Restaurants and supermarkets want drinks and dishes taken to their guests while staff stay at their work. We rent out robots to such sites and maintain them, and we need an indoor delivery robot that drives itself, with three open shelves and a screen. Staff load it from behind; guests take goods from the front, read the screen standing, and speak to it.

It works among people on tiled floors that are often freshly mopped, at up to 40 °C, and drinks get spilt on it. It must notice people, low obstacles and downward steps ahead. Anyone must be able to stop it with an emergency stop to ISO 13850. Staff must then be able to wheel it aside, also when it is switched off. Our technicians change batteries and wheels on site with hand tools.

It is a middle-priced product: cost matters, but a breakdown on site costs us more. The maker is an equipment builder with its own assembly hall and machine shop. Regional suppliers offer plastics and rubber moulding, castings, forgings, stampings, sheet metal, profiles, turned parts, welding, electronics and cable sets.

| Target | Value |
|---|---|
| Volume | 3,000 a year |
| Load | 10 kg on each shelf |
| Room on each shelf | a 440 x 340 mm tray, goods 160 mm tall |
| Speed | 1.2 m/s |
| Stop from full speed, fully loaded | within 0.75 m, also on mopped tile |
| Turn on the spot | in a 750 mm aisle |
| Floor | 5° ramps; 10 mm sills at reduced speed |
| Running time | 10 h |
| Mass, empty | at most 45 kg |
| Whole picture | 1.0 to 1.45 m above the floor |
| Existing charging dock | contacts 84 mm (minus) and 106 mm (plus) above the floor, 29.4 V; sideways error ±30 mm |

The designer's answer:

**What a full load asks**

I plan for 39 kg empty, so 69 kg with 30 kg of goods. A 5° ramp then pulls with 69 × 9.81 × sin 5° = 59 N. Stopping from 1.2 m/s within 0.75 m needs 1.2² / (2 × 0.75) = 0.96 m/s². Much more than that would tip tall goods, so the braking has an upper limit too.

**Turning in a 750 mm aisle**

The base is 478 mm wide and 520 long. With the driven axle 200 mm ahead of the middle, its rear corners would sweep a circle of about 930 mm. I put the axle 35 mm ahead of the middle, with a swivel caster near each corner. The bottom shelf's rear corner then sweeps √(130² + 219²) + 68 = 323 mm, and the base's corners the same, so the circle is about 650 mm.

**Grip that grows with the goods**

Six wheels on a rigid base would lift the driven pair at a sill. Independently sprung drive wheels would follow the floor, but their force hardly changes with the payload. Set for 190 N on the pair, they would need 59 / 190 = 0.31 friction on the ramp, and mopped tile gives about 0.3.

So each drive wheel shares a rocker with a front caster. The pivot is 82 mm ahead of the axle and 65 mm behind the caster. I estimate 190 N on the tyres empty and 263 N loaded, which lowers the friction needed to hold the ramp to 0.22. Climbing it, with about 15 N of rolling resistance, takes 74 / 263 = 0.28. The rocker swings ±6°, so wheel and caster can differ by 147 × sin 6° = 15 mm, more than a sill.

Two opposed springs of 3.1 N/mm act 138 mm behind each pivot and steady the body. The upper one is fitted at 41 mm and the lower at 49, which presses the tyre down with 3.1 × 8 × 0.138 = 3.4 N m. Rubber stops end the travel both ways.

**Wheels that drive, hold and let go**

The tyres are 165 mm, so 1.2 m/s is 139 rpm. With the same rolling resistance, the ramp asks (59 + 15) × 0.0825 / 2 = 3.1 N m of each wheel. An in-line gearmotor with its brake would be some 100 mm long, and only 67 mm lie between the tyre and the battery's mount. A hub motor of 5 N m rated and 12 peak needs no gearing and rolls freely by hand. Its 6002 and 6003 bearings carry about 130 N at rest and 340 N when one side takes half the robot on its tyre, against ratings of kilonewtons.

A spring-applied brake of 3.5 N m sits between each rocker and wheel. The pair holds 2 × 3.5 / 0.0825 = 85 N, more than the ramp's pull, and stops the loaded robot at 1.2 m/s², or (85 + 15) / 69 = 1.45 with the rolling resistance. Brakes twice as strong would give 2.5 m/s². I estimate that the rear casters lift at 1.45 when the goods stand well forward, so an emergency stop has no reserve. Nearly empty, the brakes alone give 85 / 39 = 2.2 m/s² on dry tile. Before release, a brake torque has to be found that holds the ramp, yet keeps the casters down and tall goods upright at every load.

**Shelves open at both ends**

A single rear column would block the loading side. Three 440 mm trays lying lengthwise in front of it put at least 294 N × 0.22 m = 65 N m on its foot at rest. Two side uprights joined by a yoke leave front and rear open. They lean back 5°, and the upper two shelves are set 50 mm forward of them, so all three shelf centres stay within 30 mm of the base's middle.

Each upright has a 22 x 66 mm core of extruded 6063-T6. Someone leaning on the yoke until the loaded robot tips puts about 50 N m on each. The 4 mm web alone would see 50,000 / (4 × 66² / 6) = 17 MPa, and about 21 where the brackets' screw holes weaken it. The profile also holds the screw ports and an open cable channel.

Shelves are 396 x 500 mm, with ribs 18 mm deep, and lie on 320 mm brackets. A ribbed silicone mat keeps goods from sliding.

**A screen for people who stand**

The head leans back 13° and carries a 138 x 228 mm picture from 1.10 to 1.32 m above the floor. Guests speak to it through six microphones and two speakers in the head; how well that works in a noisy room is to be tested. The stop button sits on top of the neck, so a blow goes down into the wheels. The head hides it from guests in front, so they need a second one within reach, wired in series. Its place, with 47 mm of room behind the panel, and the way of its leads have to be worked out.

**Seeing the floor ahead**

A planar lidar looks out of a slot 152 to 172 mm above the floor. It misses downward steps and low objects, so two small depth cameras behind the slot's brow look 25° down and cover 0.2 to 1.3 m ahead. A stop of 0.60 m leaves about 0.6 s to react. A third depth camera looks up from the front of the base.

**Power, stop chain and cables**

The battery lies low in the middle: 25.2 V × 28 Ah = 706 Wh, or 12.8 h at 55 W. With 24 Ah it would last 11 h when new, but only 9.9 once a tenth of the capacity was lost. Its 56 cells of 3.5 Ah, 18.5 mm thick and 65 long, stand seven by eight on 130 x 148 mm of the pack's 150 x 152. The relays for drive and brakes lie between the stop button's two contacts, so either contact drops both without software. Letting the button go starts nothing. A red rocker switch on the rear panel lifts the brakes straight from the battery.

Power wires climb the right upright and data cables the left. Motor leads leave through the hollow axles and hang in a bow for the rockers' travel. The hatch reaches over a raised rim, and a foam dam rings the deck's windows against spills.

**Processes for 3,000 a year**

- Pan, bridges, deck and the brackets for sensors and head are laser-cut, and bent where needed: no press tools, and late changes are cheap.
- Rockers, wheel halves, upright feet, crossmember and shelf brackets are die-cast A380. They need draft, and machining only at fitted seats, threads and some holes.
- Covers and shelves are injection-moulded PC-ABS, which gives tabs, hooks and screw bosses in one shot. The white side covers keep a 2.5 mm seam at the top, since the 0.82 m of plastic above the deck outgrows the aluminium by about 0.9 mm over 20 K.
- Posts, pins and axles are turned.
- Motor kits (stator, magnets, sensors), brakes, casters, battery, cameras, lidar, display and computer are bought.

**Building and servicing**

The pan takes the pivot forks, spring posts and finished drive units, then the bridges, deck posts, battery, boards and deck. Uprights, top cover, yoke, brackets and head follow. The base shells and the shelves come last.

For a hub motor, the bottom shelf and the hatch come off, the base is raised, the leads are unplugged and freed from their cable ties, and the brake's two screws and the axle clamp are undone. The motor then comes out from below with its brake. For the battery, the bottom shelf comes off (four screws), then the hatch (two) and the clamp (four).

**Check against the brief**

| Target | Verdict |
|---|---|
| 3,000 a year, middle price | processes suit it; not costed |
| 10 kg a shelf | to be tested |
| Tray and goods | met: 494 x 390 mm between the lips, 180 mm clear under the brackets |
| 1.2 m/s | met: 139 rpm, direct drive |
| Stop in 0.75 m | 0.59 m dry, plus the brakes' delay; about 0.67 m estimated on mopped tile; to be tested |
| 750 mm aisle | met: about 650 mm, plus twice the contact strip's depth |
| 5° ramp | met for torque and holding: 3.1 of 5 N m, 59 of 85 N; grip on mopped tile, 0.28 of about 0.3, to be tested |
| 10 mm sills | missed at a crawl on wet tile; at 0.6 m/s to be tested, see below |
| 10 h | met by calculation: 12.8 h with a new battery, and 25.2 × 28 × 0.8 / 55 = 10.3 h with a fifth of its capacity lost, though the 55 W are still to be measured |
| 45 kg | met: 39 kg |
| Picture height | met: 1.10 to 1.32 m |
| Dock | met: contacts at 84 and 106 mm, straight for ±34 mm; to be tried again with the contact strip |
| Emergency stop, obstacles, spills | to be tested; the stop circuit's performance level, at least c by ISO 13850, to be worked out; stop missed for guests in front, protection missed for people behind |
| Up to 40 °C | not shown: the heat of computer, drivers, motors and battery has to be worked out, then tested |
| Wheeling aside, also switched off | to be tested with the red rocker; missed with a flat battery |

The weak spots are these:
- Sills are the hardest case. Fully loaded at 0.6 m/s, I estimate up to 233 MPa in the rear caster bridge. S235 would have nothing in reserve, so this bridge is S355MC: 355 / 233 = 1.5. Faster crossings would use that up and open the deck posts' joints, so the speed limit is essential. The 1.5 is against yielding only: the bridge's fatigue life must still be calculated, for a number of crossings that the buyer has yet to name. At a crawl, with the goods forward, the tyres need about 0.6 friction, which wet tile doesn't give. Halted astride the sill, the robot calls staff to push it over. Halted before it, it does the same until the contact strip named below guards its rear; from then on it backs off and retries at 0.6 m/s. If tests fail, the casters must grow, and the pivot forks make way for them.
- The rear casters lift at 1.45 m/s², and braking at 1.4 would come too close to that. The controller holds the drivers to 1.2, which stops it in 1.2² / (2 × 1.2) = 0.60 m.
- Down a 5° ramp the brakes have only 85 - 59 = 26 N left to stop 69 kg. The speed there is limited to 0.6 m/s, which takes about 0.5 m to stop.
- About 32 N at the yoke rocks the empty robot on its springs. How far it sways when guests touch the screen, and whether the springs must be stiffer, is to be settled before release.
- Nothing watches the rear, and there is no bumper: protection of people behind it is missed. A contact strip round the base, open at the dock contacts, must stop the drives; the reversing speed it allows and its room at the dock have to be worked out.
- With a flat battery the brakes can't be lifted. The robot must then be pushed against 85 N, so wheeling it aside is missed in that case. The brakes need a hand release, for which room has to be found.

**Blind rear, hidden stop, brakes without a hand release**

The contact strip, the second stop button and the brakes' hand release are not in the model that follows. Each of the three holds up the start of production.

design.py (build123d, millimetres) builds the pieces and their assembly, and ends with product, the parts list, where each made piece names the folder of its shop programs. Its other words: bodies: what moves as one, the first standing still; joins: how the copies of a body hold; joints: a tree, each at 0 in the pose drawn; stops: copies that meet at the end of a range; rolls: how it runs on the floor; springs: their two ends; order: each copy with the way it comes from, and how far; show: about six seconds of the product at work; along: threaded on before the wire is fixed; carries: the load of its use; yearly: how many are made in a year; spec: the ratings, loads, sizes and flows of such a product; drives: what moves each axis; tools: tool points with their payload; harnesses: wires and cables with their ends, holds and runs, cut to length. Part 1 of 4:

FILE: design.py
"""Shelf delivery robot: a two-wheel base on sprung rockers, a leaning loop frame with three shelves, and a head with a portrait screen."""
import functools
import math

from build123d import *


SIDES = (1, -1)  # right, left
GAP = 0.3  # seam between covers
WALL, BASE_WALL = 2.5, 2.8
CLEAR = {3: 3.4, 4: 4.5, 5: 5.5, 6: 6.6, 8: 9}  # ISO 273 clearance holes
CLINCH_HOLE = {3: 4.2, 4: 5.4, 5: 6.4, 6: 8.7}
PILOT, BOSS_D = 2.3, 6  # for 2.9 thread-forming screws
CAST_DRAFT = 2


def both_sides(points):
    """Points of the right side, and their mirror images on the left."""
    return [(s * p[0], *p[1:]) for s in SIDES for p in points]


# Base covers
BASE_HALF_W, BASE_HALF_L, BASE_CORNER, BASE_BOW, BASE_SLANT = 239, 260, 92, 570, 1
BASE_ROWS = [(12, 12), (42, 3), (76, 0), (120, 2), (165, 6), (215, 10.5), (270, 16)]  # height, set-in from the widest outline
SKIRT_Z, WAIST_Z, SLOT_TOP, RIM_Z = 29, 152, 172, 240
SLOT_END_Y, SLOT_SLANT = -182, 6
POD_HALF, POD_TOP_HALF, POD_TOP, POD_BACK_Y = 77, 55, 250, -223
FACET_AT, FACET_TILT, FACET_HALF, FACET_DROP = (0, -237, 231), 21, (39, 50), 16
EYE_W, EYE_H, EYE_LAP, EYE_T = 66, 17, 3, 1.5
SCOOP_BLEND, SCOOP_ROUND, SLOT_ROUND, RIM_ROUND = 5, 2, 1.5, 1
BAND_IN, BAND_TOP, BAND_SEAM_Y = 6, 242, 146
LID_IN, LID_SKIRT_Z, LID_TOP, LID_STEP_Y = 16.4, 232, 246, -72
TAB_W, TAB_T, TAB_NOSE, TAB_SEAT = 18, 3, 9, 10  # forked fixing tabs: a shell slides off once its screws are slackened from below
PAN_TABS = [(52, 237), (214, 126)]
FRONT_TABS, BAND_TABS, BRIDGE_TABS = [(190, 170)], [(104, 226), (190, 170)], [(84, 208)]
LID_SCREWS = both_sides([(132, -130), (176, 130)])  # under the bottom shelf; their wells drain beside the boards
BAY_HALF, BAY_Y, BAY_R, BAY_RIM = 120, (-100, 188), 20, 3  # hatch over the battery and the fuses, under the bottom shelf
BAY_SCREWS, INSERT_D, INSERT_L = both_sides([(BAY_HALF + 13, sum(BAY_Y) / 2)]), 5, 8  # in blind bosses outside the rim
PANEL_HALF, PANEL_Z, PANEL_Y, PANEL_DEEP = 70, (48, 144), 259, 12  # rear service panel

# Loop frame: x across, v rearward from the uprights' middle, w along them
LEAN, FRAME_Y = 5, -24
UPRIGHT_IN, UPRIGHT_SPLIT, UPRIGHT_OUT = 201, 228, 233
UPRIGHT_HALF, DARK_HALF, INNER_HALF = 50, 48, 36
FOOT_SEAM_W, YOKE_SEAM_W, FOOT_GAP = 274, 1030, 1.8  # the inner cover hangs from its top and grows into the lower seam
FOOT_KNEE_W, FOOT_POINT_Y = 226, 4
YOKE_GAP = 2.5  # the outer cover stands on the deck and grows into the upper seam: 1.5 of tolerances and 0.9 at 40 C
TONGUE_HALF, TONGUE_T, TONGUE_LAP = 42, 1.8, 6  # its tongue closes that seam and slides under the yoke top
# Half of the yoke's outlines as (x, w, radius): corner, peak, valley
YOKE_UNDER = [(200.1, 1062, 13), (123, 1073, 36), (75, 1041, 60)]
YOKE_FRONT = [(226.3, 1082, 26), (127, 1149, 9), (96, 1050, 42)]
YOKE_REAR = [(226.3, 1082, 26), (129, 1147, 30), (96, 1145, 42)]
YOKE_LIP, SCOOP_V = 5, -23
PLATEAU_W = YOKE_REAR[2][1] + YOKE_LIP
COVER_SCREWS = [(-20, 1007), (20, 1007), (0, 985), (0, 835)]
CORE_IN, CORE_OUT, CORE_HALF, CORE_W = 204, 226, 33, (236, 1066)
CORE_WEB, CORE_WALL, CHANNEL_HALF, PORT_V = 4, 2, 11.5, 27.5
CATCH_X, CATCH_V, BARB = 219, 9.5, 0.5
HOOK_W, HOOK_L = (270, 450, 640, 830, 1000), 14
PORTS = [(x, e * PORT_V) for x in (209.5, 220) for e in SIDES]
BEAM_V, BEAM_FLOOR_W, BEAM_T, BEAM_PAD_T = (-20, 33), 1082, 3, 5
MOUNT_V, GATE_PAD = sum(BEAM_V) / 2, 32
HEAD_SCREWS = [(s * 30, MOUNT_V + e * 18) for s in SIDES for e in SIDES]
YOKE_TOP_SCREWS = [(s * 12, MOUNT_V) for s in SIDES]
YOKE_SCREWS = [(s * 82, v) for s in SIDES for v in (-11, 26)]
MAST_SLOT_X, TOWER_HALF, TOWER_DRAFT = 51, 41, 1.3
MOUNT_W = PLATEAU_W + 0.5

# Shelves
SHELF_W, SHELF_L, SHELF_R, SHELF_T = 396, 500, 68, 3
END_LIP, SIDE_LIP, LIP_SLANT = (254, 9), (360, 20), 7  # length, height
SHELVES = [(311, 0), (526, -50), (738, -50)]  # height, set-off from the uprights' middle
SHELF_SCREW_X, SHELF_SCREW_Y, SHELF_PAD = 184, 100, 2.5
SHELF_RIB_H, SHELF_RIB_T, SHELF_RIB_PITCH = 18, 2, 50
SHELF_GRID, SHELF_RAILS = (173, 200), (SHELF_SCREW_X - 5.5, SHELF_SCREW_X + 5.5)  # half size of the rib grid; rails that lie on the bracket
MAT_T, MAT_RIB_H, MAT_PITCH = 1.8, 1, 8

# Head: x across, n rearward from the glass, s up from the lower edge of the screen's lit area
HEAD_AT, HEAD_TILT = (0, -44, 1100), 13
HEAD_W, HEAD_H, HEAD_D, HEAD_R, HEAD_MID, HEAD_DRAFT = 194, 305, 55, 50, 128, 1.5
HEAD_TOP = HEAD_MID + HEAD_H / 2
PICTURE_W, PICTURE_H, PICTURE_R, GLASS_T, REBATE, RIM_CHAMFER = 138, 228, 3, 2, 1.5, 0.8
FRAME_BACK = GLASS_T + WALL
FACE_CAMERA = (49, 259)
ARC_MARKS = [(26, 192, 1), (26, 139, -1)]  # n, s, the way they open
CAP_W, CAP_S, CAP_N = 168, (158, 268), 93
NECK_HALF, NECK_BACK, NECK_SLOPE = 68, 150, 3
PLATE_N, PLATE_T = 14, 4  # head bracket
PLATE_SCREWS = [(s * 81, h) for s in SIDES for h in (80, 222)]
SHELL_SCREWS = [(s * x, h) for s in SIDES for x, h in ((81, 34), (66, 252))]
CAP_SCREWS = [(s * x, h) for s in SIDES for x, h in ((66, 180), (40, 248))]
SHELL_BOSS_N = 24
HATCH_HALF, HATCH_S = 58, (62, 238)
SILL_S, SILL_N = (59, 61), 79
SPEAKERS, SPEAKER_N, SPEAKER_PITCH = [(s * 34, 16) for s in SIDES], 45, 33
CEILING_EYE_N, CEILING_EYE_D, MIC_N, MIC_PITCH = 28, 22, 44, 16
STOP_N, STOP_HOLE = 126, 22.5  # IEC 60947-5-1 22 mm panel hole, on top of the neck so that the blow goes down into the wheels
FAN, FAN_PITCH, FAN_BORE, FAN_HUB, FAN_BOSS, FAN_S = (40, 10), 32, 37.4, 21, 7, 190  # side and depth of a 4010 fan
CAP_VENTS, SINK = both_sides([(52, 212)]), (56, 46, 40)
NECK_SCREWS = [(s * 25, 98) for s in SIDES]

# Chassis
PITCH = {3: 0.5, 4: 0.7, 5: 0.8, 6: 1, 8: 1.25}  # ISO 261 coarse threads
PAN_Z, PAN_T, PAN_IN, PAN_CORNER_Y = 33, 4, 11, 146
AXLE_WINDOW, WINDOW_BACK = (44, 54), 9  # a hub motor is unclamped, lowered, moved back this far and drawn out from below
PAN_TOP = PAN_Z + PAN_T
DECK_Z, DECK_T, DECK_IN, DECK_WINDOW, FUSE_WINDOW = 200, 5, 16, (224, 190), (172, 62)
DAM_W, DAM_T, DAM_CLEAR = 6, 3, 2
DECK_TOP = DECK_Z + DECK_T
POSTS, POST_D, POST_SCREW = both_sides([(180, 76), (180, -131)]), 18, 8  # their end faces take the sway of the whole mast
POST_THREADS, POST_CHAMFER = (15, 15), 0.5
CASTER_X, CASTER_Y, CASTER_D, CASTER_W, CASTER_H, CASTER_TRAIL = 130, 175, 65, 24, 88, 16
CASTER_PLATE, CASTER_HOLES, CASTER_WELL = (72, 54, 2.5), (58, 40), 108
ARM_X, FRONT_CASTER_Y, CASTER_SWAY = 125, -182, 5
CASTERS = both_sides([(CASTER_X, CASTER_Y)]) + both_sides([(ARM_X, FRONT_CASTER_Y)])
BRIDGE_T, BRIDGE_HALF, BRIDGE_LEG_HALF, BRIDGE_WEB_Y, BRIDGE_LEG_Y, BRIDGE_EDGE_Y, BRIDGE_FOOT = 3, 170, 32, 105.5, 223.5, 216, 23.5
BRIDGE_RELIEF_L, BRIDGE_RELIEF_R = 15, 7  # the casters' load enters the leg round a wide relief
BRIDGE_TOP = CASTER_H + BRIDGE_T
FRONT_BRIDGE_HALF, BRIDGE_SCREW_X, BRIDGE_SCREW_Y, LEG_SCREW_Y = 85, (32, 74, 158), 89, 239
BOARD_LIFT, DRIVER_LIFT, BOARD_T = 7, 11, 1.6  # the drivers stand 6.5 over the tips of the casters' screws
BRIDGE_BOARD_Y, BOARD_GRID, CONTROL_X = 152, (82, 60), 35

# Shelf brackets
BRACKET_SCREW_Y, BRACKET_SCREW_DROP, BRACKET_BOSS, BRACKET_SUNK = 18, 8, 10, 1.5  # two spigots in counterbores of the core set the level
BRACKET_L, BRACKET_H, BRACKET_T, BRACKET_THREAD, SHELF_THREAD = 320, 24, 3, 11, 8
BRACKET_TAPS, BRACKET_SPIGOT = range(-150, 151, 50), CORE_IN + BRACKET_SUNK - UPRIGHT_IN

# Sensors of the base
LIDAR_Y, LIDAR_Z, LIDAR_D, LIDAR_BASE, LIDAR_HOLES = -214, 112, 52, 58, 46
LIDAR_SCREWS, LIDAR_SOCKET = both_sides([(49, -196), (49, -208)]), (0, LIDAR_BASE / 2 + 2, 22)
DEPTH_CAMERA, DEPTH_CAMERA_N, DEPTH_CAMERA_SCREW_X = (72, 20, 20), 6, 22
CAMERA_BRACKET_SCREWS = both_sides([(46, -231)])
# Two floor cameras hang behind the slot's brow and see the floor from 0.2 to 1.3 m ahead
FLOOR_EYES, FLOOR_EYE_TILT, FLOOR_CAMERA, FLOOR_CAMERA_SCREW_X = both_sides([(100, -222, 173.5)]), 25, (30, 10, 12), 10
FLOOR_BRACKET_SCREWS = both_sides([(8, -196)])
SMALL_SHEET = 2
PANEL_SCREWS, STAY_SCREWS = [(s * 18, z) for z in (62, 128) for s in SIDES], [(x, -y) for x, y in LIDAR_SCREWS]
CONTACT, CONTACT_Z, CONTACT_STUD_X, CONTACT_PAD = (80, 12, 1.5), (84, 106), 32, 1
ROCKER_D, ROCKER_TILT = 16.6, 20
SOCKET_NOSE, SOCKET_BACK, SOCKET_TAIL, SOCKET_BORE, SOCKET_CIRCLE = 11.5, 7.5, 12, 13.2, 7.6
SWITCH_AT, RELEASE_AT, SOCKET_AT = (49, 123), (49, 68), (-49, 123)
SWITCH_HOLE, SOCKET_HOLE, PANEL_SUNK = 20, 16.2, 8  # 20 mm round rockers; GX16 socket

# Battery
BATTERY_VOLTS = 25.2
BATTERY, PAD, PAD_R, PAD_SQUEEZED, CLAMP_T, CLAMP_L, CLAMP_HALF = (150, 152, 90), (130, 90, 3), 5, 2, 1.5, 130, 101
BATTERY_Z = PAN_TOP + CLAMP_T + PAD_SQUEEZED
CLAMP_Z = BATTERY_Z + BATTERY[2] + PAD_SQUEEZED
CLAMP_SIDE = BATTERY[0] / 2 + 0.5 + CLAMP_T
BATTERY_LEAD = (-56, BATTERY[1] / 2 + 5, 76)
CHEEK_SCREWS, CLAMP_SCREWS, CHEEK_TOP_L, CLAMP_LIP = both_sides([(92, -54), (92, 54)]), both_sides([(92, -26), (92, 26)]), 76, 12

# Hub motors, z outward along the axle
TRACK, AXLE_Y, TYRE_D, TYRE_W = 380, -35, 165, 44
RIM_R, RIM_HALF, RIM_BORE, RIM_FLANGE_R, RIM_WALL, RIM_BOLT_R, RIM_BOLTS, LOBE_D = 70, 18, 132, 76.5, 3, 71, 6, 9.4
RIM_STEP_R, RELIEF_R, RIM_THREAD, SPIGOT_D, SPIGOT_H = 64, 13.5, 10.5, RIM_BORE - 0.06, 3
GATE_FLAT = RIM_FLANGE_R - 1.2  # where the casting's gate is trimmed
OUTER_BEARING, INNER_BEARING = (15, 32, 9), (17, 35, 10)  # ISO 15: 6002, 6003
OUTER_BEARING_Z, INNER_BEARING_Z, END_FLOAT = 9, -26, 0.2
RIM_SEAT, COVER_SEAT = OUTER_BEARING[1] - 0.012, INNER_BEARING[1] - 0.012  # M7
AXLE_D, AXLE_END, AXLE_BORE, AXLE_BORE_L, AXLE_FLAT, COLLAR_D, SEAT_D, SEAT_Z = 16, -84, 8, 75, 6.5, 22, 20, -7
LEAD_HOLE, LEAD_HOLE_Z, LEAD_BLOCK_R, LEAD_BLOCK_W = 7, -11.5, (28, 35), 11
SENSOR_POST_R, SENSOR_PEG_D, SENSOR_T, SENSOR_THREAD, CODE_RING, CODE_LIP = 38.5, 2, 1.2, 7, (48, 65, 1.2), 1
CODE_SEAT = CODE_RING[1] + 0.06
KEY, KEY_Z, KEY_SEAT = (5, 5, 12), 0.5, 3  # DIN 6885 A
STATOR_R, STACK_HALF, COIL_HALF, SLOTS, POLES, AIR_GAP = 59.5, 11, 14, 27, 30, 0.5
STACK_Z, BACK_IRON_HALF, COIL_CLEAR = 2, 13, 2  # the posts of the sensor ring stand proud of the coil heads
SENSOR_Z = STACK_Z - COIL_HALF - COIL_CLEAR

# Spring-applied brakes, each between a swing arm and its wheel
BRAKE_D, BRAKE_L, BRAKE_PLATE, BRAKE_DISC, BRAKE_PLAY, BRAKE_THREAD = 84, 20, 2.5, (70, 3.5), 0.1, 7
BRAKE_SCREW_R, BRAKE_BOX = 30, (6, 16, 9)  # the economiser is potted on the rim
BRAKE_LEAD = (-(BRAKE_D + BRAKE_BOX[0]) / 2, 0, 1.5)
HUB_FLATS, HUB_END = 34, -37.5  # the hexagon on the wheel cover that turns the disc

# Suspension
# Each swing arm is a rocker that pairs a drive wheel with a front caster, so the tyres' grip grows with the load: they carry half the weight empty, 39 % loaded.
# Its pivot is level with the axle, and so far forward that the rear casters stay down in every stop.
ARM_W, PIVOT_Y, PIVOT_Z, SWING = 30, -117, TYRE_D / 2, 6
AXLE_ON_ARM, CASTER_ON_ARM = (AXLE_Y - PIVOT_Y, TYRE_D / 2 - PIVOT_Z), (FRONT_CASTER_Y - PIVOT_Y, CASTER_H - PIVOT_Z)
SHOE_HALF_L, SHOE_T, SHOE_NUT_SEAT = CASTER_PLATE[1] / 2 + 1.5, 5.5, 13
SADDLE_Z, SADDLE_SCREW, AXLE_CLAMP = AXLE_ON_ARM[1] - AXLE_FLAT + 0.3, 14.5, (ARM_W, 46, 6)
PIN_D, BUSH_D, BUSH_L, BUSH_FLANGE = 10, 12, 10, 1
FORK_HALF, FORK_T, FORK_ENDS, FORK_MITRES = ARM_W / 2 + BUSH_FLANGE + 0.3, 4, (-14, 16), (10, 35)
FORK_SCREWS_Y, FORK_DOWELS_Y, DOWEL = (-105, -86), (-116, -75), (4, 10)  # two spring pins set the toe
PIN_HEAD, PIN_GROOVE, PIN_GROOVE_Z = (13, 3), (8, 1.1), 2 * (FORK_HALF + FORK_T) + 0.5
FLAT_Z, FLAT_L, ARM_THREAD = ARM_X - TRACK / 2, ARM_W + 0.2, 12
BRAKE_Z = FLAT_Z + ARM_W / 2
SPRING_Y, TAIL_Z, TAIL_T, SEAT_WEB, GUIDE_HOLE = 21, 6, 8, 5, 14
SPRING_D, SPRING_WIRE, SPRING_COILS, SPRING_FREE = 26, 2.3, 7, 66  # two opposed springs of 3.1 N/mm on each rocker steady the body's pitch
SPRING_L, LOAD_SPRING_L = PIVOT_Z + TAIL_Z - SEAT_WEB / 2 - PAN_TOP, 41  # the upper one is fitted shorter, and presses the tyre down
SPRING_TOP = PAN_TOP + SPRING_L + SEAT_WEB + LOAD_SPRING_L
SPRING_POST_D, SPRING_POST_THREADS, GUIDE_D, GUIDE_L, WASHER_T = 18, (10, 15), 10, 70, 2.5
STOP_D, STOP_BORE, REBOUND_L, BUMP_L = 18, 9.6, 6.5, 26
GUIDE_Z = SPRING_TOP + WASHER_T - GUIDE_L
SPRING_POST_L = GUIDE_Z - PAN_TOP
FORK_SCREWS, FORK_DOWELS = (both_sides([(ARM_X, y) for y in row]) for row in (FORK_SCREWS_Y, FORK_DOWELS_Y))

# Upright feet
FOOT_Y, FOOT_IN, FOOT_OUT, FOOT_HALF, FOOT_T, FOOT_ROOF = -4, 148, 225, 39, 5, 6
FOOT_SCREWS = [(x, FOOT_Y + e * 30) for x in (158, 188) for e in SIDES]
PORT_THREAD, PORT_BOSS, KEY_HOLE, BEAM_THREADS = 18, 16.8, 8.8, {5: 10.5, 3: 6.5}
FOOT_PEGS, FOOT_PEG_D = [(173, FOOT_Y + e * 30) for e in SIDES], 5

# Circuit boards as length, width and screw holes
POWER_BOARD = (174, 70, [(x * BOARD_GRID[0], e * BOARD_GRID[1] / 2) for x in (-1, 0, 1) for e in SIDES])
CONTROL_BOARD = (92, 70, both_sides([(BOARD_GRID[0] / 2, e * BOARD_GRID[1] / 2) for e in SIDES]))
DRIVER_BOARD = (116, 74, both_sides([(45, -32), (45, 32)]))
AUDIO_BOARD = (100, 56, both_sides([(45, -23), (45, 23)]))
COMPUTER = (110, 76, both_sides([(50, -33), (50, 33)]))
DRIVER_X, DRIVER_Y, AUDIO_S, COMPUTER_S = 128, 163, 108, 186
HEAD_BOARD_N = PLATE_N + PLATE_T + 6
SOCKET_H, DISPLAY_BACK, DISPLAY_SOCKET = 5, 8, (66, 186)
COMPUTER_SOCKETS = {"supply": (-36, -30), "sound": (-18, -30), "link": (14, -30), "depth": (34, -30), "microphones": (-38, 30),
                    "ceiling": (-38, 14), "face": (38, 30), "display": (36, 0)}
AERIAL_SOCKETS, AERIAL_S = both_sides([(50, -16)]), 110
CEILING_CAMERA_SCREWS = both_sides([(18, 257)])
TIE_MOUNT = (13, 13, 4)
BOARD_R, BOARD_HOLE = 3, 3.2

# Speakers and stop button, from their data sheets
SPEAKER_SHEET, SPEAKER_GASKET, SPEAKER_BOWL_R, SPEAKER_TRAY, SPEAKER_TAG = 0.8, 1.2, 17, 8, (3, -17.7, -9)
STOP_COLLAR, STOP_RISE, STOP_BLOCK, STOP_TRAVEL, STOP_DEEP = (29.5, 11), 39, (10, 38), 5, 47
SHEET_PANEL = 2  # the panel on which the data sheets draw a unit's nut

# Goods: diameter or plan, and height; places on their shelf
CAN, BOTTLE, CARTON, MULTIPACK = (53, 111), (57, 160), (170, 110, 104), (174, 116, 104)
CAN_COLUMNS, CAN_ROWS = [54 * (k - 2.5) for k in range(6)], range(-180, 61, 60)
BOTTLE_ROWS, BOTTLE_PITCH, OUTER_BOTTLES = (-190, -128), 60, (160, 30)
CARTON_AT, MULTIPACK_AT = (87, 184), (88, -127)

FRAME = Pos(0, FRAME_Y, 0) * Rot(-LEAN, 0, 0)
HEAD = Pos(*HEAD_AT) * Rot(-HEAD_TILT, 0, 0)
FACET = Pos(*FACET_AT) * Rot(-FACET_TILT, 0, 0)
FLOOR_EYE = Pos(0, *FLOOR_EYES[0][1:]) * Rot(FLOOR_EYE_TILT, 0, 0)
STOP_SEAT = Pos(0, STOP_N, CAP_S[0] - GAP - (STOP_N - HEAD_D) * math.tan(math.radians(NECK_SLOPE))) * Rot(-NECK_SLOPE, 0, 0)
X, Y, Z = Vector(1, 0, 0), Vector(0, 1, 0), Vector(0, 0, 1)
CUT, BOTH = Mode.SUBTRACT, Mode.INTERSECT
STAND = (Align.CENTER, Align.CENTER, Align.MIN)


# ---------------------------------------------------------------- sketching tools
def tan(degrees):
    return math.tan(math.radians(degrees))


def at_x(x):
    """Sketch plane for (y, z)."""
    return Plane.YZ.offset(x)


def at_y(y):
    """Sketch plane for (x, z)."""
    return Plane.XZ.offset(-y)


def at_z(z):
    """Sketch plane for (x, y)."""
    return Plane.XY.offset(z)


def spot(place, x, y, z):
    """A point of a sub-assembly in the frame above it."""
    return (place * Pos(x, y, z)).position


def facing(point, way):
    """The place of a fastener or unit whose z axis points that way."""
    return Location(Plane(origin=point, x_dir=Y if abs(way.X) > 0.9 else X, z_dir=way))


def symmetric(half):
    """The corners of an outline, from those of its right half."""
    return [*half, *[(-p[0], *p[1:]) for p in reversed(half)]]


def rect(u0, u1, v0, v1, r=0):
    return [(u0, v0, r), (u1, v0, r), (u1, v1, r), (u0, v1, r)]


def inset(corners, by, closed=True):
    """The corners (u, v, radius) of an outline, moved to the left of its run."""
    points, moved = [Vector(*c[:2]) for c in corners], []
    for k, (p, c) in enumerate(zip(points, corners)):
        a, b = (p - points[k - 1]).normalized(), (points[(k + 1) % len(points)] - p).normalized()
        if not closed:
            a, b = b if k == 0 else a, a if k == len(points) - 1 else b
        q = p + Z.cross(a + b) * (by / (1 + a.dot(b)))
        r = max(c[2] - by * math.copysign(1, a.cross(b).Z), 0.3) if len(c) > 2 and c[2] else 0
        moved.append((q.X, q.Y, r))
    return moved


def outline(corners, plane=Plane.XY, closed=True):
    """Lines and arcs through corners (u, v) or (u, v, radius)."""
    points, turns = [plane.from_local_coords((c[0], c[1], 0)) for c in corners], []
    for k, (p, c) in enumerate(zip(points, corners)):
        if len(c) < 3 or not c[2]:
            turns.append([p])
            continue
        a, b = (points[k - 1] - p).normalized(), (points[(k + 1) % len(points)] - p).normalized()
        half = math.acos(a.dot(b)) / 2
        reach = c[2] / math.tan(half)
        turns.append([p + a * reach, p + (a + b).normalized() * (c[2] / math.sin(half) - c[2]), p + b * reach])
    edges = []
    for turn, following in zip(turns, turns[1:] + turns[:closed]):
        edges += [Edge.make_three_point_arc(*turn)] if len(turn) == 3 else []
        edges.append(Edge.make_line(turn[-1], following[0]))
    return Wire(edges)


def profile(corners, plane=Plane.XY):
    return Face(outline(corners, plane))


def block(x0, x1, y0, y1, z0, z1):
    return Solid.make_box(abs(x1 - x0), abs(y1 - y0), abs(z1 - z0), Plane((min(x0, x1), min(y0, y1), min(z0, z1))))


def ruled(*sections):
    """A solid through sections (corners, plane)."""
    return Solid.make_loft([outline(*s) for s in sections], ruled=True)


def drafted(corners, at, start, end, degrees=0):
    """An anticlockwise outline drawn out from start to end, narrowing by its draft."""
    if not degrees:
        return Solid.extrude(profile(corners, at(start)), at(end).origin - at(start).origin)
    return ruled((corners, at(start)), (inset(corners, abs(end - start) * tan(degrees)), at(end)))


def peg(point, way, d, length, degrees=0):
    """A round boss or hole from a point, narrowing by its draft."""
    plane = Plane(origin=point, z_dir=way)
    return Solid.make_cone(d / 2, d / 2 - length * tan(degrees), length, plane) if degrees else Solid.make_cylinder(d / 2, length, plane)


def countersunk(point, way, size, depth):
    """The hole for an ISO 10642 screw."""
    return peg(point, way, 2.24 * size, (2.24 * size - CLEAR[size]) / 2 + 0.1, 45).fuse(peg(point, way, CLEAR[size], depth))


def tapped(point, way, size, depth):
    """A blind thread, with three pitches of tap drill and the drill's point beyond it."""
    drill, deep = size - PITCH[size], depth + 3 * PITCH[size]
    tip = Solid.make_cone(drill / 2, 0, 0.3 * drill, Plane(origin=Vector(point) + way * deep, z_dir=way))
    return peg(point, way, size, depth).fuse(peg(point, way, drill, deep), tip)


def turned(points):
    """Half of a round piece's section, as (radius, z)."""
    return profile(points, Plane.XZ)


def sleeve(*bands):
    """A solid skinned over like wires: a band of two is ruled, a band of more is rounded."""
    faces = [f for band in bands for f in Shell.make_loft(band, ruled=len(band) == 2).faces()]
    if bands[0][0].is_closed:
        ends = [bands[0][0], bands[-1][-1]]
    else:
        level = Plane(origin=bands[0][0] @ 0, z_dir=(bands[1][0] @ 0 - bands[0][0] @ 0).cross(bands[2][0] @ 0 - bands[0][0] @ 0))
        ends = Wire.combine([e for f in faces for e in f.edges() if all(abs(level.to_local_coords(e @ t).Z) < 0.01 for t in (0, 0.5, 1))], tol=0.001)
    return Solid(Shell(faces + [Face(w) for w in ends])).fix()


def folded(path, t):
    """The section of a bent sheet from the corners of its middle plane; the inside radius is t."""
    middle = [(*p, 1.5 * t if 0 < k < len(path) - 1 else 0) for k, p in enumerate(path)]
    return inset(middle, -t / 2, closed=False) + inset(middle, t / 2, closed=False)[::-1]


def mirrored(piece):
    with BuildPart() as other_hand:
        add(piece.mirror(Plane.YZ))
    return other_hand.part


# ---------------------------------------------------------------- base covers
def bow(set_in, z, end, start=0, slant=BASE_SLANT):
    """One end of the base's outline (-1 front, 1 rear), from right to left: side, corner, bow, corner, side."""
    out, along = Vector(1, tan(slant)).normalized(), Vector(-tan(slant), 1).normalized()
    centre = Vector(0, BASE_HALF_L - BASE_BOW)
    foot = out * (BASE_HALF_W * out.X - BASE_CORNER) - centre
    corner = centre + foot + along * (math.sqrt(foot.dot(along) ** 2 - foot.length ** 2 + (BASE_BOW - BASE_CORNER) ** 2) - foot.dot(along))
    ray, r = (corner - centre).normalized(), BASE_CORNER - set_in
    a, m, b = corner + out * r, corner + (out + ray).normalized() * r, corner + ray * r
    first = a + along * ((start - a.Y) / along.Y)
    right, left = ([Vector(s * p.X, end * p.Y, z) for p in (first, a, m, b)] for s in SIDES)
    return [Edge.make_line(*right[:2]), Edge.make_three_point_arc(*right[1:]),
            Edge.make_three_point_arc(right[3], (0, end * (BASE_HALF_L - set_in), z), left[3]),
            Edge.make_three_point_arc(*left[:0:-1]), Edge.make_line(left[1], left[0])]


def base_plan(set_in, z):
    return Face(Wire(bow(set_in, z, -1) + bow(set_in, z, 1)))


@functools.cache
def base_body(end, wall=0):
    """The barrel of one half of the base, or the room inside that wall; it reaches past the middle."""
    ends = [bow(set_in + wall, z, end, -10 - wall) for z, set_in in BASE_ROWS]
    return Solid.make_loft([Wire([*e, Edge.make_line(e[-1] @ 1, e[0] @ 0)]) for e in ends])


def pod_outline(wall=0, top=POD_TOP):
    """The camera pod from the front, with its sides carried straight down past the rim."""
    return inset(symmetric([(POD_HALF, RIM_Z - 7), (POD_HALF, RIM_Z), (POD_TOP_HALF, top, 30)]), wall)


def pod_scoop(wall=0):
    """The bevelled hollow that leads to the camera's facet, which widens upward."""
    (low, high), bottom = FACET_HALF, -FACET_DROP - wall / 2
    floor = symmetric([(low + wall, bottom), (high + wall, 40)])
    mouth = symmetric([(low + 78, bottom - 14), (low + 72, 42)])
    with BuildPart() as scoop:
        add(ruled((floor, at_y(wall)), (mouth, at_y(wall - 22))))
        fillet(scoop.edges().sort_by(Axis.Y)[4:], SCOOP_BLEND + wall)
    return scoop.part.moved(FACET)


def lidar_slot(wall=0):
    draft = 1
    side = [(-BASE_HALF_L - 10, WAIST_Z), (SLOT_END_Y + SLOT_SLANT, WAIST_Z + draft, 2), (SLOT_END_Y - SLOT_SLANT, SLOT_TOP - draft, 6),
            (-BASE_HALF_L - 10, SLOT_TOP)]
    return drafted(inset(side, -wall), at_x, -BASE_HALF_W - 10, BASE_HALF_W + 10)


def slot_notches():
    """Room for the lidar and the floor cameras, open to the rear so that the shell slides over them."""
    half, eye, back = LIDAR_D / 2 + 1.5, FLOOR_CAMERA[0] / 2 + 3, SLOT_END_Y + 16
    lidar = drafted(symmetric([(half, LIDAR_Y - half, half - 1), (half + 2, back)]), at_z, WAIST_Z - 8, SLOT_TOP + 8)
    return [lidar, *[drafted(symmetric([(eye, y - 15, 5), (eye + 2, back)]), at_z, z - 8, SLOT_TOP + 8).translate(X * x) for x, y, z in FLOOR_EYES]]


def pod_plan(grow=0):
    """The pod from above: it narrows toward its back."""
    corners = symmetric([(POD_HALF, -BASE_HALF_L), (POD_HALF, POD_BACK_Y - 14), (POD_TOP_HALF - 2, POD_BACK_Y, 24)])
    return drafted(inset(corners, -grow), at_z, LID_SKIRT_Z - 10, POD_TOP + 30)


def front_room(wall):
    under_roof = pod_outline(wall)[1:-1] + [(wall - POD_HALF, RIM_Z - 9), (POD_HALF - wall, RIM_Z - 9)]
    roof = pod_plan().split(at_z(RIM_Z - wall)).cut(drafted(under_roof, at_y, -BASE_HALF_L, 0))
    return base_body(-1, wall).cut(roof, pod_scoop(wall), lidar_slot(wall))


def fork_tabs(screws, end, z, body):
    """Drafted tabs that stand in from a shell's wall, slotted for M4 screws."""
    tabs = []
    for x, y in both_sides(screws):
        r, tip = CLEAR[4] / 2, y - TAB_NOSE
        half = [(r, y + r, r - 0.1), (r + 0.2, tip), (TAB_W / 2, tip, 2), (TAB_W / 2 + (BASE_HALF_L - tip) * tan(1), BASE_HALF_L)]
        wide = lambda u: 4 * u if abs(x) > 200 and u * x > 0 and abs(u) >= TAB_W / 2 else u  # side tabs run out into the side wall
        plan = drafted([(x + wide(c[0]), end * c[1], *c[2:]) for c in symmetric(half)], at_z, z - 2, z + TAB_T + 2)
        edge = [(TAB_T / 2 + (at - y - TAB_SEAT / 2) * tan(0.55), at) for at in (tip - 1, BASE_HALF_L)]
        tabs.append(plan.intersect(drafted([(end * at, z + TAB_T / 2 + up) for up, at in symmetric(edge)], at_x, x - 60, x + 60)).solid().intersect(body).solid())
    return tabs


def along_upright(v, w):
    """(y, z) of a point of the leaning frame."""
    p = spot(FRAME, 0, v, w)
    return p.Y, p.Z


def front_shell_seam():
    """The shell's rear edge as (y, z): along the rear shell, the white side and the top cover."""
    (y, z), step = along_upright(-UPRIGHT_HALF - GAP, FOOT_KNEE_W), LID_SKIRT_Z - GAP
    return [(-GAP / 2, SKIRT_Z), (-GAP / 2, WAIST_Z + FOOT_POINT_Y), (y - GAP, z), (y - GAP, step), (LID_STEP_Y - GAP, step), (LID_STEP_Y - GAP, RIM_Z)]


def make_front_shell():
    side_view = [(-BASE_HALF_L - 5, SKIRT_Z), *front_shell_seam(), (-BASE_HALF_L - 5, RIM_Z)]
    with BuildPart() as shell:
        extrude(profile(side_view, at_x(0)), amount=BASE_HALF_W + 5, both=True)
        add(drafted(pod_outline(), at_y, POD_BACK_Y + 1, -BASE_HALF_L, 1).intersect(pod_plan()))
        add(base_body(-1), mode=BOTH)
        add(lidar_slot(), mode=CUT)
        fillet([e for e in shell.edges(Select.NEW) if e.geom_type != GeomType.LINE], SLOT_ROUND)
        add(pod_scoop(), mode=CUT)
        fillet(shell.edges(Select.NEW), SCOOP_ROUND)
        rim = shell.edges().filter_by(GeomType.BSPLINE).filter_by_position(Axis.Z, RIM_Z - 0.01, RIM_Z + 0.01)
        fillet([e for e in rim if abs(e.center().X) > POD_HALF], RIM_ROUND)
        add(front_room(BASE_WALL), mode=CUT)
        add(slot_notches(), mode=CUT)
        extrude(profile(rect(-EYE_W / 2, EYE_W / 2, FACET_AT[2] - EYE_H / 2, FACET_AT[2] + EYE_H / 2, EYE_H / 2 - 0.5), at_y(FACET_AT[1])),
                amount=12, both=True, mode=CUT)
        add(fork_tabs(PAN_TABS, -1, PAN_Z - TAB_T, base_body(-1, 1)) + fork_tabs(FRONT_TABS, -1, DECK_Z - TAB_T, base_body(-1, 1)))
    return shell.part


def panel_outline(set_in=0):
    return inset(rect(-PANEL_HALF, PANEL_HALF, *PANEL_Z, 10), set_in)


def make_rear_shell():
    with BuildPart() as shell:
        add(block(-BASE_HALF_W - 5, BASE_HALF_W + 5, GAP / 2, BASE_HALF_L + 5, SKIRT_Z, WAIST_Z))
        add(base_body(1), mode=BOTH)
        add(base_body(1, BASE_WALL), mode=CUT)
        extrude(profile(panel_outline(-0.5), at_y(PANEL_Y)), amount=PANEL_DEEP, both=True, mode=CUT)
        add(fork_tabs(PAN_TABS, 1, PAN_Z - TAB_T, base_body(1, 1)) + fork_tabs(BRIDGE_TABS, 1, CASTER_H - TAB_T, base_body(1, 1)))
    return shell.part


def band_room(wall):
    edges = bow(BAND_IN + wall, WAIST_Z - 15, 1, BAND_SEAM_Y - 20, 0)
    return Solid.extrude(Face(Wire([*edges, Edge.make_line(edges[-1] @ 1, edges[0] @ 0)])), Z * (BAND_TOP - WAIST_Z + 30))


def make_rear_band():
    with BuildPart() as band:
        add(block(-BASE_HALF_W, BASE_HALF_W, BAND_SEAM_Y - 10, BASE_HALF_L, WAIST_Z + GAP, BAND_TOP))
        add(band_room(0), mode=BOTH)
        fillet(band.edges().group_by(Axis.Z)[-1].sort_by(Axis.Y)[1:], 2)
        add(band_room(WALL).split(Plane(Pos(0, BAND_SEAM_Y, BAND_TOP - WALL) * Rot(-0.6, 0, 0)), Keep.BOTTOM), mode=CUT)
        add(band_room(UPRIGHT_OUT - UPRIGHT_SPLIT), mode=CUT)
        split(bisect_by=at_y(BAND_SEAM_Y + GAP), keep=Keep.BOTTOM)
        add(fork_tabs(BAND_TABS, 1, DECK_Z - TAB_T, band_room(1)))
    return band.part


def lid_outline(set_in, z):
    """The top cover lies inside the front shell, and steps out behind it to meet the white band."""
    front = bow(LID_IN + set_in, z, -1, -LID_STEP_Y - set_in)
    rear = bow(BASE_HALF_W - UPRIGHT_SPLIT + GAP + set_in, z, 1, LID_STEP_Y + set_in, 0)
    return Wire([*front, Edge.make_line(front[-1] @ 1, rear[-1] @ 1), *[e.reversed() for e in rear[::-1]], Edge.make_line(rear[0] @ 0, front[0] @ 0)])


def upright_section(wall=0, reach=0, flare=0):
    """The dark part of an upright as (x, v): bevelled front and back, and a flat inner face."""
    bevel = (DARK_HALF - INNER_HALF) / (UPRIGHT_SPLIT - UPRIGHT_IN)
    inner, outer = UPRIGHT_IN + 1.2 * wall - flare / 3, UPRIGHT_SPLIT - GAP + reach
    narrow, wide = INNER_HALF - 0.55 * wall, DARK_HALF - 1.1 * wall + reach * bevel
    return [(outer, -wide - flare), (outer, wide + flare / 4), (inner, narrow + flare / 2, 5 - wall), (inner, -narrow - flare, 5 - wall)]


def collar(wall=0, reach=5):
    """The foot of an upright, which flares into the top cover."""
    rows = [(FOOT_SEAM_W - 48, 21), (FOOT_SEAM_W - 32, 9), (FOOT_SEAM_W - 16, 3), (FOOT_SEAM_W, 0)]
    upright = lambda w: Pos(0, (FOOT_SEAM_W - w) * tan(LEAN), 0)
    return Solid.make_loft([outline(upright_section(wall, reach, flare), at_z(w)).moved(FRAME * upright(w)) for w, flare in rows])


def lid_body(wall=0):
    """The top cover's crown with the hump behind the camera pod, or the room under them."""
    rows = [(wall, LID_SKIRT_Z - wall), (wall + 0.2, RIM_Z - wall), (wall + 12, LID_TOP - 2.3 - wall),
            (wall + 24, LID_TOP - 0.5 - wall), (wall + 36, LID_TOP - wall)]
    wires = [lid_outline(*row) for row in rows]
    hump = ruled((pod_outline(wall), at_y(POD_BACK_Y - 14)), (pod_outline(wall), at_y(POD_BACK_Y + 2)), (pod_outline(wall, LID_TOP - 1), at_y(POD_BACK_Y + 45)))
    return sleeve(wires[:2], wires[1:]).fuse(hump)


def lid_wells(wall):
    return [peg((x, y, DECK_TOP + WALL - wall), Z, 10 + 1.6 * wall, LID_TOP - DECK_TOP + 10, -1.5) for x, y in LID_SCREWS]


def bay(grow, bottom, top):
    """The opening over the battery and the fuses, grown sideways; heights count from the top cover's face."""
    return drafted(inset(rect(-BAY_HALF, BAY_HALF, *BAY_Y, BAY_R), -grow), at_z, LID_TOP + bottom, LID_TOP + top, 2)


def insert_holes():
    return [peg((x, y, LID_TOP), -Z, INSERT_D, INSERT_L + 0.5) for x, y in BAY_SCREWS]


def make_top_cover():
    foot = collar().intersect(block(0, UPRIGHT_SPLIT - GAP - 0.3, -100, 100, RIM_Z - 2, 300)).solids()[0]
    with BuildPart() as cover:
        add(lid_body())
        add([foot, foot.mirror(Plane.YZ), *[well.split(at_z(RIM_Z), Keep.BOTTOM) for well in lid_wells(WALL)]])
        add(lid_body(BASE_WALL).cut(*lid_wells(WALL)), mode=CUT)
        add(bay(WALL - 0.5, 0, BAY_RIM))  # a rim keeps spilt drinks out
        add([peg((x, y, LID_TOP), -Z, INSERT_D + 4.2, INSERT_L + WALL, 1) for x, y in BAY_SCREWS])
        add([collar(WALL), collar(WALL).mirror(Plane.YZ), pod_plan(GAP), bay(0, -BASE_WALL, BAY_RIM), *lid_wells(0), *insert_holes()], mode=CUT)
        pierce(LID_SCREWS, CLEAR[4], DECK_TOP)
    return cover.part


def hatch_body(wall=0):
    return bay(2 * WALL + GAP - wall, 0, BAY_RIM + GAP + WALL - wall)


def make_battery_hatch():
    x, y = BAY_SCREWS[0]
    with BuildPart() as hatch:
        add(hatch_body())
        fillet(hatch.edges().group_by(Axis.Z)[-1], 2)
        add(drafted(rect(-x - 7, x + 7, y - 10, y + 10, 6), at_z, LID_TOP, LID_TOP + WALL, 2))  # ears
        add(hatch_body(WALL), mode=CUT)
        pierce(BAY_SCREWS, CLEAR[4], LID_TOP)
    return hatch.part


def make_camera_window():
    with BuildPart() as window:
        with BuildSketch():
            SlotOverall(EYE_W + 2 * EYE_LAP, EYE_H + 2 * EYE_LAP + 1)
        extrude(amount=EYE_T)
    return window.part


# ---------------------------------------------------------------- frame covers
def bracket_holes(side=1):
    """(v, w) of the shelf brackets' screws, which stand level on the leaning upright."""
    lean = math.radians(LEAN)
    return [(e * BRACKET_SCREW_Y * math.cos(lean), (z - SHELF_PAD - BRACKET_SCREW_DROP) / math.cos(lean) + side * e * BRACKET_SCREW_Y * math.sin(lean))
            for z, _ in SHELVES for e in SIDES]


def make_inner_cover():
    with BuildPart() as cover:
        add(drafted(upright_section(), at_z, FOOT_SEAM_W + FOOT_GAP, YOKE_SEAM_W - GAP))
        add(drafted(upright_section(WALL, 1), at_z, FOOT_SEAM_W, YOKE_SEAM_W), mode=CUT)
        with BuildSketch(at_x(UPRIGHT_IN)):  # slotted, so that one cover serves both sides and floats 1.8 each way
            with Locations(*bracket_holes(0)):
                SlotOverall(BRACKET_BOSS + 7, BRACKET_BOSS + 1, rotation=90)
        extrude(amount=CORE_IN - UPRIGHT_IN, mode=CUT)
        add([countersunk((UPRIGHT_IN, v, w), X, 3, 4) for v, w in COVER_SCREWS], mode=CUT)
    return cover.part


def outer_cover_outline(top=YOKE_SEAM_W + 20):
    """The white side as (y, z); it runs up to top, and 20 past its rear seam."""
    crook_w = (BAND_TOP + UPRIGHT_HALF * math.sin(math.radians(LEAN))) / math.cos(math.radians(LEAN))
    return [along_upright(-UPRIGHT_HALF, top), (*along_upright(-UPRIGHT_HALF, FOOT_KNEE_W), 8), (FOOT_POINT_Y, WAIST_Z + GAP, 10),
            (BAND_SEAM_Y + 20, WAIST_Z + GAP), (BAND_SEAM_Y + 20, BAND_TOP), (*along_upright(UPRIGHT_HALF, crook_w), 6),
            along_upright(UPRIGHT_HALF, top)]


def make_outer_cover_right():
    back, root, face, level = UPRIGHT_OUT - WALL, UPRIGHT_SPLIT - 0.5, CATCH_V - 0.1, FRAME.inverse()
    hook = [(back, face - 1.7), (back, CATCH_V + BARB), (root, CATCH_V + BARB), (root - 0.3, face), (CATCH_X + 0.1, face),
            (CATCH_X - BARB, CATCH_V + BARB), (CATCH_X - 1, CATCH_V + BARB), (CATCH_X - 3, face - 0.4), (CATCH_X - 3, face - 1.4)]
    end, tip, lap = YOKE_SEAM_W - YOKE_GAP, YOKE_SEAM_W + TONGUE_LAP, UPRIGHT_SPLIT + TONGUE_T
    tongue = [(UPRIGHT_SPLIT, end - 1), (lap, end - 1), (lap, tip - 2), (lap - 0.6, tip), (UPRIGHT_SPLIT, tip)]
    with BuildPart() as cover:
        add(drafted(outer_cover_outline(), at_x, UPRIGHT_SPLIT, UPRIGHT_OUT).moved(level))
        fillet(cover.edges().group_by(Axis.X)[-1], 3)
        add(drafted(inset(outer_cover_outline(end), 2.2), at_x, UPRIGHT_SPLIT, back, 3).moved(level), mode=CUT)
        split(bisect_by=at_z(end), keep=Keep.BOTTOM)
        add(drafted(tongue, at_y, -TONGUE_HALF, TONGUE_HALF))
        split(bisect_by=Plane(level * at_y(BAND_SEAM_Y).location), keep=Keep.TOP)
        for w in HOOK_W:  # snap hooks into the core's channel; their 45 degree backs let go at a firm pull
            ends = drafted(rect(-20, 20, w - HOOK_L / 2, w + HOOK_L / 2), at_x, back, CATCH_X - 4, 2)
            add([drafted([(x, e * v) for x, v in hook], at_z, w - HOOK_L, w + HOOK_L).intersect(ends).solid() for e in SIDES])
        for z in (DECK_Z - 1.8, DECK_TOP + 0.2):  # two ribs straddle the deck's edge
            add(drafted(rect(BAND_SEAM_Y - 36, BAND_SEAM_Y - 12, z, z + 1.6), at_x, back, CATCH_X - 3, 1).moved(level))
    return cover.part


def make_outer_cover_left():
    return mirrored(make_outer_cover_right())


def yoke_line(half, v, grow=0, leg=UPRIGHT_SPLIT - GAP):
    """One of the yoke's M-shaped lines at depth v, grown outward and upward."""
    corners = inset(symmetric([(leg, YOKE_SEAM_W, 0), *half]), -grow, closed=False)
    return outline([(corners[0][0], YOKE_SEAM_W), *corners[1:-1], (corners[-1][0], YOKE_SEAM_W)], at_y(v), closed=False)


def divided(line, k, t):
    """The line with the k-th edge from each end cut in two, so that the skin runs to the next line without twist."""
    edges = line.edges()
    cuts = {k: t, len(edges) - 1 - k: 1 - t}
    return Wire([part for i, e in enumerate(edges) for part in ([e.trim(0, cuts[i]), e.trim(cuts[i], 1)] if i in cuts else [e])])


def yoke_under(v, grow):
    return divided(yoke_line(YOKE_UNDER, v, grow, UPRIGHT_IN), 4, 0.15)


def yoke_front_rim(set_in=0, grow=0):
    return divided(yoke_line(YOKE_FRONT, set_in - DARK_HALF, grow), 5, 0.55)


def yoke_rear_rim(set_in=0):
    return divided(yoke_line(YOKE_REAR, DARK_HALF - set_in), 4, 0.5)


def yoke_shell_lines():
    """The lines of the dark shell from the front rim round to the rear rim, as bands; then the lines of its inside."""
    edge = [(INNER_HALF + 1.4, 3), (INNER_HALF - 0.5, 0.8), (INNER_HALF - 3.2, 0)]
    front, rear = ([yoke_under(e * v, grow) for v, grow in edge] for e in (-1, 1))
    outside = [[yoke_front_rim(), front[0]], front, [front[2], rear[2]], rear[::-1], [rear[0], yoke_rear_rim()]]
    floor = [yoke_under(v, grow) for v, grow in ((INNER_HALF - 1.5, 2.7), (4 - INNER_HALF, 2.7), (1 - INNER_HALF, 4.4))]
    return outside, [yoke_rear_rim(2.7), *floor, yoke_front_rim(2.8, 0.8)]


def yoke_skin(outside, inside):
    chain = [outside[-1][-1], *inside, outside[0][0]]
    return sleeve(*outside, *map(list, zip(chain, chain[1:])))


def make_yoke_shell():
    with BuildPart() as shell:
        add(yoke_skin(*yoke_shell_lines()))
        add(block(-7, 7, DARK_HALF - 2, DARK_HALF + 0.2, YOKE_REAR[2][1] - 2.5, YOKE_REAR[2][1]))  # gate pad
        for x, v in YOKE_SCREWS:  # bosses under the crossmember
            add(peg((x, v, BEAM_FLOOR_W), -Z, BOSS_D, BEAM_FLOOR_W - YOKE_UNDER[2][1] - 7.2, -0.7))
            add(peg((x, v, BEAM_FLOOR_W), -Z, PILOT + 0.05, 14, 0.55), mode=CUT)
    return shell.part

def yoke_top_lines():
    edge = [(UPRIGHT_HALF, GAP), (UPRIGHT_HALF - 1.1, 3.4), (UPRIGHT_HALF - 4, YOKE_LIP)]
    front, rear = ([yoke_line(half, e * v, grow) for v, grow in edge] for half, e in ((YOKE_FRONT, -1), (YOKE_REAR, 1)))
    brow = yoke_line(YOKE_REAR, SCOOP_V, YOKE_LIP)
    room = [yoke_line(YOKE_REAR, UPRIGHT_HALF - 2.8, GAP), yoke_line(YOKE_REAR, UPRIGHT_HALF - 4.5, YOKE_LIP - WALL),
            yoke_line(YOKE_REAR, SCOOP_V + 2, YOKE_LIP - WALL),
            yoke_line(YOKE_FRONT, 6 - UPRIGHT_HALF, YOKE_LIP - WALL), yoke_line(YOKE_FRONT, 2.8 - UPRIGHT_HALF, GAP)]
    return [front, [front[2], brow], [brow, rear[2]], rear[::-1]], room


def make_yoke_top():
    with BuildPart() as top:
        add(yoke_skin(*yoke_top_lines()))
        add(block(-7, 7, UPRIGHT_HALF - 2, UPRIGHT_HALF + 0.2, YOKE_REAR[2][1] + GAP, YOKE_REAR[2][1] + 2.5))  # gate pad
        with BuildSketch(at_z(PLATEAU_W)):  # under the neck
            with Locations(*HEAD_SCREWS):
                Circle(5.6)
            with Locations(*[(s * MAST_SLOT_X, MOUNT_V) for s in SIDES]):
                RectangleRounded(16, 34, 6)
        extrude(amount=-WALL, mode=CUT)
        add([countersunk((x, v, PLATEAU_W), -Z, 3, WALL) for x, v in YOKE_TOP_SCREWS], mode=CUT)
    return top.part


# ---------------------------------------------------------------- shelves
def shelf_plan():
    return rect(-SHELF_W / 2, SHELF_W / 2, -SHELF_L / 2, SHELF_L / 2, SHELF_R)


def shelf_lips():
    """Each lip as its length, height, distance from the middle and turn about z."""
    return [(*lip, edge, turn) for lip, edge, first in ((END_LIP, SHELF_L / 2, 0), (SIDE_LIP, SHELF_W / 2, 90)) for turn in (first, first + 180)]


def shelf_rib(x, root, tip, depth):
    """A drafted rib along y under the shelf, by its half lengths at root and tip."""
    t, thin = SHELF_RIB_T / 2, SHELF_RIB_T / 2 - depth * tan(0.7)
    return ruled((rect(x - t, x + t, -root, root), at_z(0)), (rect(x - thin, x + thin, -tip, tip), at_z(-depth)))


def make_shelf():
    half_x, half_y = SHELF_GRID
    screws = [(s * SHELF_SCREW_X, e * SHELF_SCREW_Y) for s in SIDES for e in SIDES]
    with BuildPart() as shelf:
        add([shelf_rib(y, reach, reach - 0.3, depth).rotate(Axis.Z, 90) for y in range(-half_y, half_y + 1, SHELF_RIB_PITCH)
             for reach, depth in ((half_x, SHELF_RIB_H), (SHELF_RAILS[1], SHELF_PAD))])
        add([shelf_rib(k * half_x / 3, SHELF_L / 2 - 8 - 5 * abs(k), half_y + SHELF_RIB_T, SHELF_RIB_H) for k in range(-3, 4)])
        add([shelf_rib(s * x, half_y + 4, half_y + SHELF_RIB_T, SHELF_PAD) for x in SHELF_RAILS for s in SIDES])
        extrude(profile(shelf_plan()), amount=SHELF_T)
        for length, height, edge, turn in shelf_lips():
            section = [(edge - SHELF_T, SHELF_T), (edge, SHELF_T), (edge - 0.3, height + 1), (edge - SHELF_T + 0.3, height + 1)]
            face = symmetric([(length / 2, SHELF_T), (length / 2 - LIP_SLANT, height, 5)])
            add(drafted(section, at_x, -length, length).intersect(drafted(face, at_y, edge - 5, edge + 1)).solids()[0].rotate(Axis.Z, turn))
        add([peg((x, y, 0), -Z, 12, SHELF_PAD, 5) for x, y in screws])
        add([countersunk((x, y, SHELF_T), -Z, 5, 8) for x, y in screws], mode=CUT)
    return shelf.part


def make_mat():
    count = SHELF_L // MAT_PITCH + 1
    wave = [(count * MAT_PITCH / 2 - k * MAT_PITCH / 4, MAT_T + MAT_RIB_H / 2 * (1 + (0, 1, 0, -1)[k % 4])) for k in range(4 * count + 1)]
    with BuildPart() as mat:
        with BuildSketch(at_x(0)):
            with BuildLine():
                add([Edge.make_three_point_arc(*wave[k:k + 3]) for k in range(0, 4 * count, 2)])
                Polyline(wave[-1], (wave[-1][0], 0), (wave[0][0], 0), wave[0])
            make_face()
        extrude(amount=SHELF_W, both=True)
        extrude(profile(shelf_plan()), amount=5, mode=BOTH)
        add([block(-length / 2 - GAP, length / 2 + GAP, edge - SHELF_T - GAP, edge + 1, 0, 5).rotate(Axis.Z, turn)
             for length, _, edge, turn in shelf_lips()], mode=CUT)
    return mat.part


# ---------------------------------------------------------------- head covers
def head_outline(set_in=0):
    return inset(rect(-HEAD_W / 2, HEAD_W / 2, HEAD_MID - HEAD_H / 2, HEAD_TOP, HEAD_R), set_in)


def tub(corners, front, back, draft, radius, wall):
    """A drafted, round-edged cup that opens to the front, or the room inside its wall."""
    with BuildPart() as cup:
        add(drafted(inset(corners, wall), at_y, front, back - wall, draft))
        fillet(cup.edges().group_by(Axis.Y)[-1], radius - wall)
    return cup.part


def wells(screws, floor, wall):
    """Screw wells that are sunk from the back, with that wall round them."""
    return [peg((x, floor + WALL - wall, s), Y, 6.6 + 1.4 * wall, 50, -1) for x, s in screws]


def head_body(wall=0):
    return tub(head_outline(), 0, HEAD_D, HEAD_DRAFT, 6, wall)


def make_head_shell():
    inside, side = HEAD_D - WALL, HEAD_W / 2
    with BuildPart() as shell:
        add(head_body())
        chamfer(shell.edges().group_by(Axis.Y)[0], RIM_CHAMFER)
        add(head_body(WALL).cut(*wells(SHELL_SCREWS, SHELL_BOSS_N, WALL)), mode=CUT)
        add([drafted(head_outline(REBATE), at_y, 0, FRAME_BACK, 1), *wells(SHELL_SCREWS, SHELL_BOSS_N, 0)], mode=CUT)
        add([peg((x, SHELL_BOSS_N, s), Y, 3.2, WALL) for x, s in SHELL_SCREWS], mode=CUT)
        add([peg((x, inside, s), -Y, BOSS_D + 0.3, 7, 1) for x, s in CAP_SCREWS])
        add([peg((x, HEAD_D, s), -Y, PILOT, 10) for x, s in CAP_SCREWS], mode=CUT)
        for x, s in SPEAKERS:  # a baffle ring and four bosses
            posts, high = [(x + a, SPEAKER_N - SPEAKER_GASKET, s + b) for a, b in speaker_screws()], inside - SPEAKER_N
            add([peg((x, SPEAKER_N, s), Y, 37.4, high, -1), *[peg(p, Y, BOSS_D, high + SPEAKER_GASKET, -1) for p in posts]])
            add([peg((x, SPEAKER_N, s), Y, 35, high, 1), *[peg(p, Y, PILOT, high + SPEAKER_GASKET + 0.7) for p in posts]], mode=CUT)
        with BuildSketch(at_y(HEAD_D)):
            with Locations((0, sum(HATCH_S) / 2)):
                RectangleRounded(2 * HATCH_HALF, HATCH_S[1] - HATCH_S[0], 6)
            with Locations(*SPEAKERS):
                with GridLocations(0, 5, 1, 5):
                    SlotOverall(24, 2.4)
        extrude(amount=WALL, mode=CUT)
        add(drafted(rect(-NECK_HALF, NECK_HALF, *SILL_S), at_y, HEAD_D, SILL_N, 1))  # a sill under the neck lets air out and keeps fingers out
        add([peg((0, CEILING_EYE_N, HEAD_TOP - 1.8), Z, CEILING_EYE_D + 0.3, 3), peg((0, CEILING_EYE_N, HEAD_TOP), -Z, 15, 5)], mode=CUT)
        add([peg(((k - 2.5) * MIC_PITCH, MIC_N, HEAD_TOP), -Z, 1.5, 5) for k in range(6)], mode=CUT)
        with BuildSketch(at_x(side)):  # marks for louder and softer; no touch keys lie behind them
            for n, s, way in ARC_MARKS:
                for r in (5, 10, 15):
                    SlotArc(Edge.make_circle(r, Plane((n - 8 * way, s, 0)), 40 - 90 * way, 140 - 90 * way), 1.8)
        extrude(amount=-1.6, mode=CUT)
    return shell.part


def make_screen_frame():
    with BuildPart() as frame:
        add(drafted(head_outline(REBATE + 0.25), at_y, GLASS_T, FRAME_BACK))
        with BuildSketch(at_y(FRAME_BACK)):
            with Locations((0, PICTURE_H / 2)):
                RectangleRounded(PICTURE_W + 2 * GAP, PICTURE_H + 2 * GAP, PICTURE_R + GAP)
            with Locations(FACE_CAMERA):
                Circle(3.7)
        extrude(amount=WALL, mode=CUT)
        for screws, n in ((PLATE_SCREWS, PLATE_N), (SHELL_SCREWS, SHELL_BOSS_N)):
            add([peg((x, n, s), -Y, BOSS_D, n - FRAME_BACK, -1) for x, s in screws])
            add([peg((x, n, s), -Y, PILOT + 0.05, n - FRAME_BACK, 0.55) for x, s in screws], mode=CUT)
    return frame.part


def make_cover_glass():
    with BuildPart() as glass:
        add(drafted(head_outline(REBATE + 0.5), at_y, 0, GLASS_T))
        chamfer(glass.edges().group_by(Axis.Y)[0], 0.4)
    return glass.part


def make_display():
    x, s = DISPLAY_SOCKET
    with BuildPart() as display:
        add(drafted(rect(-PICTURE_W / 2, PICTURE_W / 2, 0, PICTURE_H, PICTURE_R), at_y, GLASS_T, FRAME_BACK))
        add(block(-PICTURE_W / 2 - 5, PICTURE_W / 2 + 5, FRAME_BACK, DISPLAY_BACK, -8, PICTURE_H + 5))
        add(block(x - 2.5, x + 2.5, DISPLAY_BACK, DISPLAY_BACK + SOCKET_H, s - 10, s + 10))
    return display.part


def make_ceiling_window():
    with BuildPart() as window:
        Cylinder(CEILING_EYE_D / 2, 1, align=STAND)
    return window.part


def cap_body(wall=0):
    return tub(symmetric([(CAP_W / 2, CAP_S[0], 14), (CAP_W / 2, CAP_S[1], 38)]), HEAD_D, CAP_N, 3, 8, wall)


def fan_screws():
    return both_sides([(FAN_PITCH / 2, e * FAN_PITCH / 2) for e in SIDES])
